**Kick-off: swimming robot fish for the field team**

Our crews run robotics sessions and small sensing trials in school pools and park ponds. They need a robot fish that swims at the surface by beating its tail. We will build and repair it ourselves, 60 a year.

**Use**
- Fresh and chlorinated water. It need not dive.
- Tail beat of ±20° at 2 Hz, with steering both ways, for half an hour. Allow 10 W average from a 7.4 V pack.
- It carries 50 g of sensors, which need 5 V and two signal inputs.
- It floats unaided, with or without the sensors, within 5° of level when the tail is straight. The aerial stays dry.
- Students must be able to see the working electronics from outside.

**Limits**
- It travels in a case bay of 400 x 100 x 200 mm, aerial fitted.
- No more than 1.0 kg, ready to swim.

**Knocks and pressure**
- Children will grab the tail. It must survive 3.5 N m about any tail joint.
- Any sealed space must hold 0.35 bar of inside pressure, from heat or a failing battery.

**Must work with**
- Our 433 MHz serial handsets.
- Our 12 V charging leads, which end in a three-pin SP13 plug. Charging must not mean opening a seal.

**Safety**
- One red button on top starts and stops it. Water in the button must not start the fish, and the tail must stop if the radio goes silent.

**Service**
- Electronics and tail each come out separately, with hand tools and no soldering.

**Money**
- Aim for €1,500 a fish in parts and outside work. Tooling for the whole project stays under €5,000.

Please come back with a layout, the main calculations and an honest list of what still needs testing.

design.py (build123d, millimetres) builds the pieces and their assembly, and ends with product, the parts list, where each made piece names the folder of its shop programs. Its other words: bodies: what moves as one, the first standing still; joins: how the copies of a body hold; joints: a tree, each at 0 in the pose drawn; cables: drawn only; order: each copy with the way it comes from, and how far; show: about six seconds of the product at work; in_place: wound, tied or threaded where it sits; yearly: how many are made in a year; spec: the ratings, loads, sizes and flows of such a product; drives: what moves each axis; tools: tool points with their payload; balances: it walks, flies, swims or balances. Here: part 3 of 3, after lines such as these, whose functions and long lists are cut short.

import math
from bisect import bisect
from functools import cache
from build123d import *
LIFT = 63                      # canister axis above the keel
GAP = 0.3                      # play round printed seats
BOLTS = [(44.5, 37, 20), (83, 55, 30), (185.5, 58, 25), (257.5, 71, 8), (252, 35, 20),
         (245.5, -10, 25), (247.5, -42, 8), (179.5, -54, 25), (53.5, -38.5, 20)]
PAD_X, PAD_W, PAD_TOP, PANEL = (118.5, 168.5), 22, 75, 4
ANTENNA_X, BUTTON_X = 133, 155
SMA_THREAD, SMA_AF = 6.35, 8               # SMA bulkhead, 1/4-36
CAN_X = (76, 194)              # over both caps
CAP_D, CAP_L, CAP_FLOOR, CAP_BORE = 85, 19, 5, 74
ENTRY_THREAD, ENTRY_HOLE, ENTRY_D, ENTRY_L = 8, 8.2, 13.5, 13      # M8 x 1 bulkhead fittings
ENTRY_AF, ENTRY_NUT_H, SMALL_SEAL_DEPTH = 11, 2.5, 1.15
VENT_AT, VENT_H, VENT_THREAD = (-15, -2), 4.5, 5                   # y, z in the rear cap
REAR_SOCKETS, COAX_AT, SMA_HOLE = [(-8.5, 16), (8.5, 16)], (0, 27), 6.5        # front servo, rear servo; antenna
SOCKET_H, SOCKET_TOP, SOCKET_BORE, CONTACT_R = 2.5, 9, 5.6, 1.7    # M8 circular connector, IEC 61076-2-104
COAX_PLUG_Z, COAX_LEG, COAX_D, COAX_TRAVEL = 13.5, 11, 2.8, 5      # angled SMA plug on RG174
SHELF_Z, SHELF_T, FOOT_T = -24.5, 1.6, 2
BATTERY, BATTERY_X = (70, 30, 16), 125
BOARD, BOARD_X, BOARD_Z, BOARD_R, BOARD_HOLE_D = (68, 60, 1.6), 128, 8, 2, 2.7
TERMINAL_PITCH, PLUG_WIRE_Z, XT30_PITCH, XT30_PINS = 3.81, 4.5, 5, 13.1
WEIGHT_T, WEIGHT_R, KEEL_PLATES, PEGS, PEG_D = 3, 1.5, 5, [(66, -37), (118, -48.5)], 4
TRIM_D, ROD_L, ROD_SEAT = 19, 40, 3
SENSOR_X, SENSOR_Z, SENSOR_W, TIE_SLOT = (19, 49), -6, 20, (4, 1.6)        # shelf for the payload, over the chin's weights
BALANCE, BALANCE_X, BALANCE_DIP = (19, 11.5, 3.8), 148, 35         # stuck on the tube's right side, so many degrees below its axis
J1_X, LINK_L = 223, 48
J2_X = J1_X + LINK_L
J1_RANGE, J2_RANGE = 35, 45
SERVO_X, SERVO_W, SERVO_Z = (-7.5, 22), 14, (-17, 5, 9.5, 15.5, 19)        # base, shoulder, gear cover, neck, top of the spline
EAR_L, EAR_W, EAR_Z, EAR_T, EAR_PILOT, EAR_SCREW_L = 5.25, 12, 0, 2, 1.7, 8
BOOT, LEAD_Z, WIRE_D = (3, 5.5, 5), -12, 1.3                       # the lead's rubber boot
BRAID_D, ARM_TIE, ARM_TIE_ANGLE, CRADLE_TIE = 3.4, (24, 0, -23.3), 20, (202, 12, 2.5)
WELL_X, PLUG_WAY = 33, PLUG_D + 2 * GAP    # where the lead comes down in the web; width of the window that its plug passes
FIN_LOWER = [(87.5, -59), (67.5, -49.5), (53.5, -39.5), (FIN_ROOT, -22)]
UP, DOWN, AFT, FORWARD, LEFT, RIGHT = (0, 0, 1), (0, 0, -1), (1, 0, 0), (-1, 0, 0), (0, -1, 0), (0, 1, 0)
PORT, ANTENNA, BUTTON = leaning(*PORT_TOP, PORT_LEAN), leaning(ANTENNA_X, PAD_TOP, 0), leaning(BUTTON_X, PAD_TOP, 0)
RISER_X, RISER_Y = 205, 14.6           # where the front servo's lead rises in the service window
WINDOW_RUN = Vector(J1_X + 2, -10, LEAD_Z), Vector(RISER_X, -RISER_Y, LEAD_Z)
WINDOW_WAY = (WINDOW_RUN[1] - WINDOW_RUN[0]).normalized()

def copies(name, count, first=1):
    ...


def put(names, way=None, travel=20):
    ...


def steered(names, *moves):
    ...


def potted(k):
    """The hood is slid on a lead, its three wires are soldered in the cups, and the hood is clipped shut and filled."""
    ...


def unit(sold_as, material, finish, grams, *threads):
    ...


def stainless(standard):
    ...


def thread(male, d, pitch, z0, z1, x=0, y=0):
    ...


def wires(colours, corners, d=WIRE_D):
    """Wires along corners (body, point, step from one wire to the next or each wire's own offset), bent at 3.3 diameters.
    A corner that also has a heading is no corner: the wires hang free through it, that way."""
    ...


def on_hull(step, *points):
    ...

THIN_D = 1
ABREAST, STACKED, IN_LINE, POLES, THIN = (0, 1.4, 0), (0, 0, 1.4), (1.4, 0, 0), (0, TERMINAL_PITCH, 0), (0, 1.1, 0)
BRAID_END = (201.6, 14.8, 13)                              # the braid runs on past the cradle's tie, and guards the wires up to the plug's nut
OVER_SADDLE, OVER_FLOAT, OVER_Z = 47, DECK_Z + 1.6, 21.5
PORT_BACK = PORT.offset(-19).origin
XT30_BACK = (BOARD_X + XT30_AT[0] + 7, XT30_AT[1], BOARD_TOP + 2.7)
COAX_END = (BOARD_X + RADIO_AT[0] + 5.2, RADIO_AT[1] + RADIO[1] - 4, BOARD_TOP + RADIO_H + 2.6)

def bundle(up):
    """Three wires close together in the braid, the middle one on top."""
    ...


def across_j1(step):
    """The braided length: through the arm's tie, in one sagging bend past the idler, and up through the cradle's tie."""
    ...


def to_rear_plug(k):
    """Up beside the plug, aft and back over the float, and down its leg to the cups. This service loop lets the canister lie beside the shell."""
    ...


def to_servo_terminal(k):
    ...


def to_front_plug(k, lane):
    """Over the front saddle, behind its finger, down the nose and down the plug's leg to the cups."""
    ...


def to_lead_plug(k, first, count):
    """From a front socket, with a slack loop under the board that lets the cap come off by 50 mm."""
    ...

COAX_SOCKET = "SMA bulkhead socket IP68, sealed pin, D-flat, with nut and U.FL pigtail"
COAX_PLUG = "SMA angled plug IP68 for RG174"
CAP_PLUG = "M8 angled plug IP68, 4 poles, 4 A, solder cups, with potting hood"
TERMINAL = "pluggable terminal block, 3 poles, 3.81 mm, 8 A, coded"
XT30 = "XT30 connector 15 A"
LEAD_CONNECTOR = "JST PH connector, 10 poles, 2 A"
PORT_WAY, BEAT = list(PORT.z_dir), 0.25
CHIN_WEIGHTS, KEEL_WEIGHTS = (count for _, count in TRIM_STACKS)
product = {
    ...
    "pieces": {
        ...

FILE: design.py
        "Potting": unit("two-part polyurethane potting compound for underwater cable", "TPU", "black plastic", 0.5),

        "Plug nut": unit(CAP_PLUG, "PA6", "black plastic", 0.3, thread(False, ENTRY_THREAD, 1, SOCKET_H + GAP, 10)),
        "Socket blank": unit("M8 sealing cap IP68", "PA6", "black plastic", 0.4, thread(False, ENTRY_THREAD, 1, SOCKET_H + GAP, SOCKET_TOP)),
        **{nut: unit("thin nut M8 x 1, 11 across flats", "aluminium", "aluminium", 0.4, thread(False, ENTRY_THREAD, 1, 0, ENTRY_NUT_H))
           for nut in ("Port nut", "Lock nut", "Tray nut")},
        "Coax socket": unit(COAX_SOCKET, "brass", "gold", 4, thread(True, SMA_THREAD, 0.706, -CAP_FLOOR, 7.5)),
        "Coax nut": unit(COAX_SOCKET, "brass", "gold", 0.8, thread(False, SMA_THREAD, 0.706, 0, 2.3)),
        "Coax plug": unit(COAX_PLUG, "brass", "gold", 2.5),
        "Coax plug nut": unit(COAX_PLUG, "brass", "gold", 1.4, thread(False, SMA_THREAD, 0.706, 3, 8.6)),
        "Vent": unit("vent bulkhead M8 x 1, D-flat", "aluminium", "#1f4a9e paint", 2.3, thread(True, ENTRY_THREAD, 1, -1, -ENTRY_L),
                     thread(False, VENT_THREAD, 0.8, VENT_H, -ENTRY_L)),
        "Vent plug": unit("relief valve M5 with O-ring groove, opens between 0.4 and 0.6 bar", "aluminium", "#1f4a9e paint", 1.5, thread(True, VENT_THREAD, 0.8, 0, -8)),
        "Vent seal": {"bought": "ORING 5x1", "material": "rubber NBR"},
        "Cap seal": {"bought": "ORING 73.5x2", "material": "silicone", "finish": "#c9ced3 plastic"},      # 50 Shore A, greased
        "Port seal": {"bought": "ORING 8x1.5", "material": "rubber NBR"},
        "Coax seal": {"bought": "ORING 6.5x1", "material": "rubber NBR"},
        "Locking cord": unit("nylon monofilament cord 1.5 mm", "PA6", "clear", 0.5),
        "Cable tie": unit("cable tie 2.5 x 100", "PA6", "black plastic", 0.1),
        "Clear sleeve": unit("clear heat-shrink tube 4.8 mm", "PVC", "clear", 0.05),
        "Lead band": unit("black heat-shrink tube 4.8 mm", "PVC", "black plastic", 0.02),
        "Balance weight": unit("self-adhesive coated balance weight 5 g", "zinc", "zinc steel", 5),
        "Battery": unit("LiPo battery 2S 7.4 V 1100 mAh 20C with 15 A protection, balancer and thermistor", "aluminium", "#b9bdc4 plastic", 62),
        "Battery strap": unit("hook-and-loop strap 12 mm", "fabric", "black plastic", 1),
        "Terminal socket": unit(TERMINAL, "PA6", "#1d3f8f plastic", 1),
        "Terminal plug": unit(TERMINAL, "PA6", "#1d3f8f plastic", 2.5),
        "Battery socket": unit(XT30, "PA6", "#d4672f plastic", 1),
        "Battery plug": unit(XT30, "PA6", "#d4672f plastic", 1),
        "Lead socket": unit(LEAD_CONNECTOR, "PA6", "black plastic", 0.6),
        "Lead plug": unit(LEAD_CONNECTOR, "PA6", "black plastic", 0.6),
        "Radio module": unit("HC-12 433 MHz serial radio module 5 V 100 mA, U.FL, on a tall header", "FR4", "#16201f plastic", 2.5),
        "Charger module": unit("TP5100 two-cell lithium charger module, 12 V in, 8.4 V 0.5 A out, with lamp", "FR4", "#16201f plastic", 2.5),

        # Machine screws without a locknut have a nylon locking patch; idler pins and deck fittings get threadlocker
        "Brow bolt": stainless("ISO7380 M3x30"),
        "Long bolt": stainless("ISO7380 M3x25"),
        "Shell bolt": stainless("ISO7380 M3x20"),
        "Short bolt": stainless("ISO7380 M3x8"),
        "Shell nut": stainless("ISO10511 M3"),
        "Trim rod": stainless(f"ROD M3x{ROD_L}"),
        "Trim nut": stainless("ISO10511 M3"),
        "Servo screw": stainless(f"TAPPING 2.2x{EAR_SCREW_L}"),
        "Board screw": stainless(f"TAPPING 2.2x{EAR_SCREW_L}"),
        "Cradle screw": stainless("TAPPING 2.9x9.5"),
        "Horn screw": stainless("ISO10642 M2.5x6"),
        "Front centre screw": stainless("ISO10642 M2.5x10"),
        "Rear centre screw": stainless("ISO4762 M2.5x10"),
        "Idler nut": stainless("ISO4032 M4"),
        "Fin screw": stainless("ISO4762 M3x14"),
        "Fin nut": stainless("ISO10511 M3"),
    },
    "bodies": {
        "hull": ["Right shell-1"],
        "middle link": ["Middle link-1", "Servo output-1", "Horn-1", "Horn screw-1", "Front centre screw-1", "Idler pin-1", "Idler nut-1",
                        "Servo case-2", "Ear block-1", *copies("Servo screw", 2, 3), "Idler bush-2", *copies("Tail float", 2), "Cable tie-1"],
        "tail fin": ["Yoke-1", "Servo output-2", "Horn-2", "Horn screw-2", "Rear centre screw-1", "Idler pin-2", "Idler nut-2",
                     "Fin-1", *copies("Fin screw", 3), *copies("Fin nut", 3)],
    },
    "joins": [
        ["Eye-1", "Left shell-1", "glue"], ["Eye-2", "Right shell-1", "glue"],
        ["Float-1", "Right shell-1", "glue"], ["Float-2", "Left shell-1", "glue"],
        ["Back float-1", "Back float-2", "glue"], *[[slab, "Back float-2", "glue"] for slab in copies("Deck float", 2)],
        ["Cap band-1", "Front cap-1", "glue"], ["Cap band-2", "Rear cap-1", "glue"], ["Balance weight-1", "Tube-1", "glue"],
        ["Battery strap-1", "Battery-1", "tie"], ["Battery strap-1", "Tray-1", "tie"],      # closed by hook and loop
        *[[part, "Main board-1", "solder"] for part in (*copies("Terminal socket", 2), "Battery socket-1", "Lead socket-1", "Radio module-1", "Charger module-1")],
        *[[f"Potting-{k}", f"Cap plug-{k}", "glue"] for k in range(1, 5)],
        ["Cable tie-1", "Middle link-1", "tie"], ["Cable tie-2", "Front cradle-1", "tie"],
        ["Idler bush-1", "Front cradle-1", "press"], ["Idler bush-2", "Middle link-1", "press"],      # the arm below traps each flange
    ],
    "joints": [
        {"name": "J1", "type": "hinge", "on": "hull", "moves": "middle link", "at": [J1_X, 0, LIFT], "axis": UP, "range": [-J1_RANGE, J1_RANGE]},
        {"name": "J2", "type": "hinge", "on": "middle link", "moves": "tail fin", "at": [J2_X, 0, LIFT], "axis": UP, "range": [-J2_RANGE, J2_RANGE]},
    ],
    # The mini servo's figures at 7.4 V: 8 kg cm at stall, a third of it for good, 0.1 s for 60 degrees.
    # A beat of 20 degrees at 2 Hz asks about 0.15 N m of J1, at 250 degrees a second
    "drives": [{"joint": f"J{k}", "by": [f"Servo case-{k}", f"Servo output-{k}"], "rated": 0.26, "peak": 0.78, "speed": 600, "brake": False} for k in (1, 2)],
    # The fin only pushes water. The payload rides on the shelf in the nose; as many trim weights come off as it weighs in water
    "tools": [{"on": "Fin-1", "at": [J2_X + FIN_LOWER[0][0] - 4, 0, LIFT + FIN_LOWER[0][1] + 4], "payload_kg": 0},
              {"on": "Right shell-1", "at": [sum(SENSOR_X) / 2, 0, LIFT + SENSOR_Z + 14], "payload_kg": 0.05}],
    # Afloat it lies level with 3% of reserve, its weight 5.8 mm under its buoyancy (5.1 with the payload). A steering offset of 15 degrees heels it by 7.
    # Weights added to both rods take the reserve down in steps of 0.6%; sliding them sets the pitch
    "balances": True,

    # Pack rail: 2S battery, 7.4 V (8.4 full), 15 A at most, by 20 AWG silicone leads and the XT30 to the 7 A fuse F1.
    # Main rail: from F1 through the P-channel switch Q1. The red button is a changeover, by three yellow leads to J4: pressed, it lifts
    #   Q2's gate, which turns Q1 on; released, it shorts that gate to ground, so water in the switch cannot start the fish.
    # Logic rail: 5 V, 0.15 A, from the regulator U1, for the controller U2, the radio (J6), the current monitor U3 and the sensor socket.
    # Servo rail: 7.4 V, 5.2 A with both servos stalled, through the shunt R8 and the switch Q3, which is off until U2 turns it on.
    #   U2 turns it off again after a second over 2 A, and when the radio falls silent.
    # Front and rear servo: 2.6 A each at stall, through the 3 A fuses F2 and F3, the 8 A terminals J2 and J3 and the 4 A sockets in the
    #   rear cap; white carries U2's pulses. Each has its own motor driver and potentiometer, and no brake.
    # Charge socket: 12 V from a mains adapter, and U2's programming line, by three leads to J4. D1 keeps the pin dead. The charger on J5
    #   gives 0.5 A up to 8.4 V, and shuts off when the current has fallen to a tenth.
    # M8 pins 1, 3 and 4: servos plus, ground, pulse; button make, ground, common; charge lead 12 V, ground, programming. So the two front
    #   plugs do no harm on each other's socket. Neither fits the sensor socket: pins 1 to 4 are 5 V, input 2, ground, input 1, and 5 is free.
    #   Its own plug, angled and B-coded with 5 poles, comes loose with each fish. It isn't among the pieces above, so order it besides.
    # Antenna: RG174 to the rear cap, and a U.FL pigtail from there to the radio.
    # No wet wire is spliced: the servos', the button's and the charge socket's own leads end in the solder cups of their plugs, under potting.
    "cables": [
        *wires(("red", "black", "white"), [      # front servo
            *on_hull(STACKED, (J1_X - SERVO_X[0] + BOOT[0], 0, LEAD_Z), (J1_X + 15.2, 0, LEAD_Z), (J1_X + 15.2, WINDOW_RUN[0].Y, LEAD_Z), WINDOW_RUN[0]),
            *on_hull((Vector(UP) - WINDOW_WAY) * 1.4, WINDOW_RUN[1]), *on_hull(WINDOW_WAY * -1.4, (RISER_X, -RISER_Y, 6)), *to_rear_plug(0)]),
        # Rear servo: 68 mm flex between the two ties, at a radius of 14 or more. A beat of 24 degrees strains the 0.08 mm strands by 0.07%
        *wires(("red", "black", "white"), [
            *[("middle link", (J1_X + x, y, z), ABREAST) for x, y, z in ((LINK_L + SERVO_X[0] - BOOT[0], 0, LEAD_Z), (WELL_X, 0, LEAD_Z), (WELL_X, -1, ARM_TIE[2]))],
            *across_j1(bundle), *to_rear_plug(1)]),
        *wires(("black",), [*across_j1(lambda up: ABREAST), *on_hull(ABREAST, BRAID_END)], BRAID_D),      # its sleeve of braided polyester, with fused ends
        *[wire for k in (0, 1) for wire in wires(("red", "black", "white"), to_servo_terminal(k))],
        *wires(("yellow",) * 3, [                # button
            *on_hull(THIN, (BUTTON_X, -2.2, PAD_TOP - 19), (BUTTON_X, -2.2, OVER_FLOAT), (ANTENNA_X - 5, -2.2, OVER_FLOAT), (ANTENNA_X - 22, 2.2, OVER_FLOAT),
                     (CAN_X[0] + 22, 2.8, OVER_FLOAT)), *to_front_plug(1, 2.8)], THIN_D),
        *wires(("red", "black", "blue"), [       # charge socket
            *on_hull(THIN, PORT_BACK, PORT_BACK - PORT.z_dir * 4.5 + Vector(0, 1, 0), (CAN_X[0] + 24, 6.5, OVER_FLOAT + 2), (CAN_X[0] + 20, 6.5, OVER_FLOAT + 0.5)),
            *to_front_plug(2, 6.5)], THIN_D),
        *wires(("red", "green", "white", "black"), to_lead_plug(0, 1, 4), THIN_D),      # sensor socket
        *wires(("yellow",) * 3, to_lead_plug(1, 5, 3), THIN_D),
        *wires(("blue", "black", "red"), to_lead_plug(2, 8, 3), THIN_D),
        *wires(("black",), on_hull(ABREAST, (ANTENNA_X, 0, PAD_TOP - PANEL - 10), (ANTENNA_X, 1, OVER_FLOAT), (BUTTON_X - 5, 2.5, OVER_FLOAT),
                                   (CAN_X[1] - 20, 2.5, OVER_FLOAT), (CAN_X[1] - 8, 2.5, 49), (CAN_X[1] + COAX_PLUG_Z, 0, 49),
                                   (CAN_X[1] + COAX_PLUG_Z, 0, COAX_AT[1] + COAX_LEG)), COAX_D),
        *wires(("grey",), on_hull(ABREAST, (CAN_X[1] - CAP_FLOOR - 8, *COAX_AT), (BOARD_X + 10, *COAX_AT), (COAX_END[0] + 6, *COAX_END[1:]), COAX_END), 1.1),
        *wires(("black", "red"), on_hull((0, XT30_PITCH, 0), (BATTERY_X + BATTERY[0] / 2, -9, SHELF_Z + 11), (XT30_BACK[0] + 7.5, -9, SHELF_Z + 11),
                                         (XT30_BACK[0] + 7.5, *XT30_BACK[1:]), XT30_BACK), 2),
    ],
    "order": [
        # Each servo gets its sleeves and its plug on the bench, and goes in and out of the tail with them
        potted(1), potted(2),
        {"group": "front drive", "steps": [
            put("Front cradle-1"), put("Idler bush-1", DOWN), put(["Servo case-1", "Servo output-1"], LEFT), put(copies("Servo screw", 2), UP), put("Horn-1", UP)]},
        {"group": "fin", "steps": [
            put("Yoke-1"), steered("Idler nut-2", (0, 0, 6), (-25, 0, 0)), put("Fin-1", AFT), put(copies("Fin nut", 3), RIGHT), put(copies("Fin screw", 3), LEFT)]},
        {"group": "tail", "steps": [
            put("Middle link-1"), steered("Idler nut-1", (0, 0, 6), (-25, 0, 0)), put("Idler bush-2", DOWN),
            steered("Tail float-1", (0, 5, 0), (0, 0, 45)), steered("Tail float-2", (0, -5, 0), (0, 0, 45)),
            put(["Servo case-2", "Servo output-2"], UP, 45), put("Cable tie-1") | {"in_place": "tied"},
            put("Ear block-1", FORWARD, 45), put(copies("Servo screw", 2, 3), UP, 35), put("Horn-2", UP),
            put("@fin", AFT, 50), put("Idler pin-2", DOWN), put(["Horn screw-2", "Rear centre screw-1"], UP),
            put("@front drive", FORWARD, 45), put("Idler pin-1", DOWN), put(["Horn screw-1", "Front centre screw-1"], UP), put("Cable tie-2") | {"in_place": "tied"}]},

        # The canister is wired, shut and tested under vacuum by itself: no lead passes its caps
        {"group": "board", "steps": [
            put("Main board-1"), put([*copies("Terminal socket", 2), "Battery socket-1", "Lead socket-1"], UP),
            put(["Radio module-1", "Charger module-1"], UP), put("Battery plug-1", AFT)]},
        *[{"group": f"socket {k}", "steps": [put(socket), put(f"Port seal-{k}", FORWARD if k < 3 else AFT)]}
          for k, socket in enumerate((*copies("Cap socket", 4), "Sensor socket-1"), 1)],
        {"group": "vent", "steps": [put("Vent-1"), put("Port seal-6", FORWARD)]},
        {"group": "vent plug", "steps": [put("Vent plug-1"), put("Vent seal-1", FORWARD)]},
        {"group": "coax socket", "steps": [put("Coax socket-1"), put("Coax seal-1", AFT)]},
        {"group": "front cap", "steps": [
            put("Front cap-1"), put("Cap band-1", FORWARD), *[put(seal, AFT) for seal in copies("Cap seal", 2)],
            put([f"@socket {k}" for k in (3, 4, 5)], FORWARD), put(copies("Port nut", 3, 3), AFT), put(copies("Lock nut", 3), AFT)]},
        {"group": "canister", "steps": [
            put("Rear cap-1"), put("Cap band-2", AFT), *[put(seal, FORWARD) for seal in copies("Cap seal", 2, 3)],
            put("@coax socket", FORWARD), put("Coax nut-1", AFT), put(["@socket 1", "@socket 2", "@vent"], AFT), put([*copies("Port nut", 2), "Port nut-6"], FORWARD),
            put("Lock nut-4", FORWARD), put("Tray-1", FORWARD), put(copies("Tray nut", 2), FORWARD, 10),
            put("Battery-1", UP, 60), put("Battery strap-1") | {"in_place": "tied"}, put("@board", UP, 40),
            steered(copies("Terminal plug", 2), (7, 0, 0), (0, 0, 35)), put(copies("Board screw", 4), UP),
            put("Tube-1", FORWARD, 110), put("Lead plug-1", FORWARD), put("@front cap", FORWARD), put(copies("Locking cord", 2)) | {"in_place": "threaded"},
            put("@vent plug", AFT)]},

        {"group": "floats", "steps": [put("Back float-1"), put("Back float-2", UP), put(copies("Deck float", 2), UP)]},
        *[{"group": f"trim {k}", "steps": [
            put(f"Trim rod-{k}"), put(f"Trim nut-{2 * k - 1}", FORWARD), *[put(weight, AFT, 35) for weight in stack], put(f"Trim nut-{2 * k}", AFT)]}
          for k, stack in ((1, copies("Trim weight", CHIN_WEIGHTS)), (2, copies("Trim weight", KEEL_WEIGHTS, CHIN_WEIGHTS + 1)))],
        {"group": "left half", "steps": [put("Left shell-1"), put("Eye-1", LEFT), put("Float-2", RIGHT)]},

        # All is fastened in the right shell before the left one closes over it
        put("Right shell-1"), put("Eye-2", RIGHT), put("Float-1", LEFT), put("@floats", LEFT, 45),
        put("Antenna socket-1", DOWN, 13), put("Antenna nut-1", UP), put("Antenna-1", UP),
        put(["Charge socket nut-1", "Switch nut-1"], LEFT, 30), put("Charge socket-1", PORT_WAY, 25), put(["Cap tether-1", "Socket cap-1"], PORT_WAY),
        put(["Power switch-1", "Power button-1"], UP, 25),
        potted(3), potted(4),      # now that the button's and the charge socket's leads are through the deck
        put("@tail", LEFT, 40), put("Cradle screw-1", LEFT),
        # The servos are plugged in while the canister lies beside the belly. Their service loops are folded over the float once the coax is on
        {"group": "plugged canister", "steps": [put("@canister"), put("@plug 2", AFT), put("@plug 1", AFT)]},
        put("@plugged canister", LEFT, 70), put(["Clear sleeve-1", "Lead band-1"]) | {"in_place": "threaded"},
        steered(["Coax plug-1", "Coax plug nut-1"], (COAX_TRAVEL, 0, 0), (0, 0, 16), (0, -40, 0)),
        *[steered(plug, (-7, 0, 0), (0, -40, 0)) for plug in ("@plug 4", "@plug 3", "Socket blank-1")],
        *[put(plate, LEFT) for plate in copies("Keel plate", KEEL_PLATES)], put(["@trim 1", "@trim 2"], LEFT, 30), put("@left half", LEFT, 60),
        put(copies("Shell nut", len(BOLTS)), LEFT), put(["Brow bolt-1", *copies("Long bolt", 3), *copies("Shell bolt", 3), *copies("Short bolt", 2)], RIGHT, 35),
        put("Balance weight-1", Vector(RIGHT).rotate(Axis.X, -BALANCE_DIP)),
    ],
    "show": [
        *[{"move": {"J1": j1, "J2": j2}, "seconds": BEAT} for j1, j2 in [(24, 0), (0, 30), (-24, 0), (0, -30)] * 3],
        *[{"move": {"J1": j1, "J2": j2}, "seconds": BEAT} for j1, j2 in [(J1_RANGE, 15), (15, J2_RANGE), (-5, 15), (15, -15)] * 2],
        {"move": {"J1": -J1_RANGE, "J2": -J2_RANGE}, "seconds": 0.6}, {"move": {"J1": 0, "J2": 0}, "seconds": 0.5},
    ],
    # The loads are a knock on the tail, which is over four times the servos' stall, and the relief valve's highest opening pressure
    "spec": {"grams": 800, "size": [357, CAP_D, 176], "volts": 7.4, "watts": 10, "run_hours": 0.5,
             "loads": [{"joint": "J1", "newton_metres": 3.5}, {"joint": "J2", "newton_metres": 3.5}, {"in": "Tube-1", "bar": 0.6}]},
}
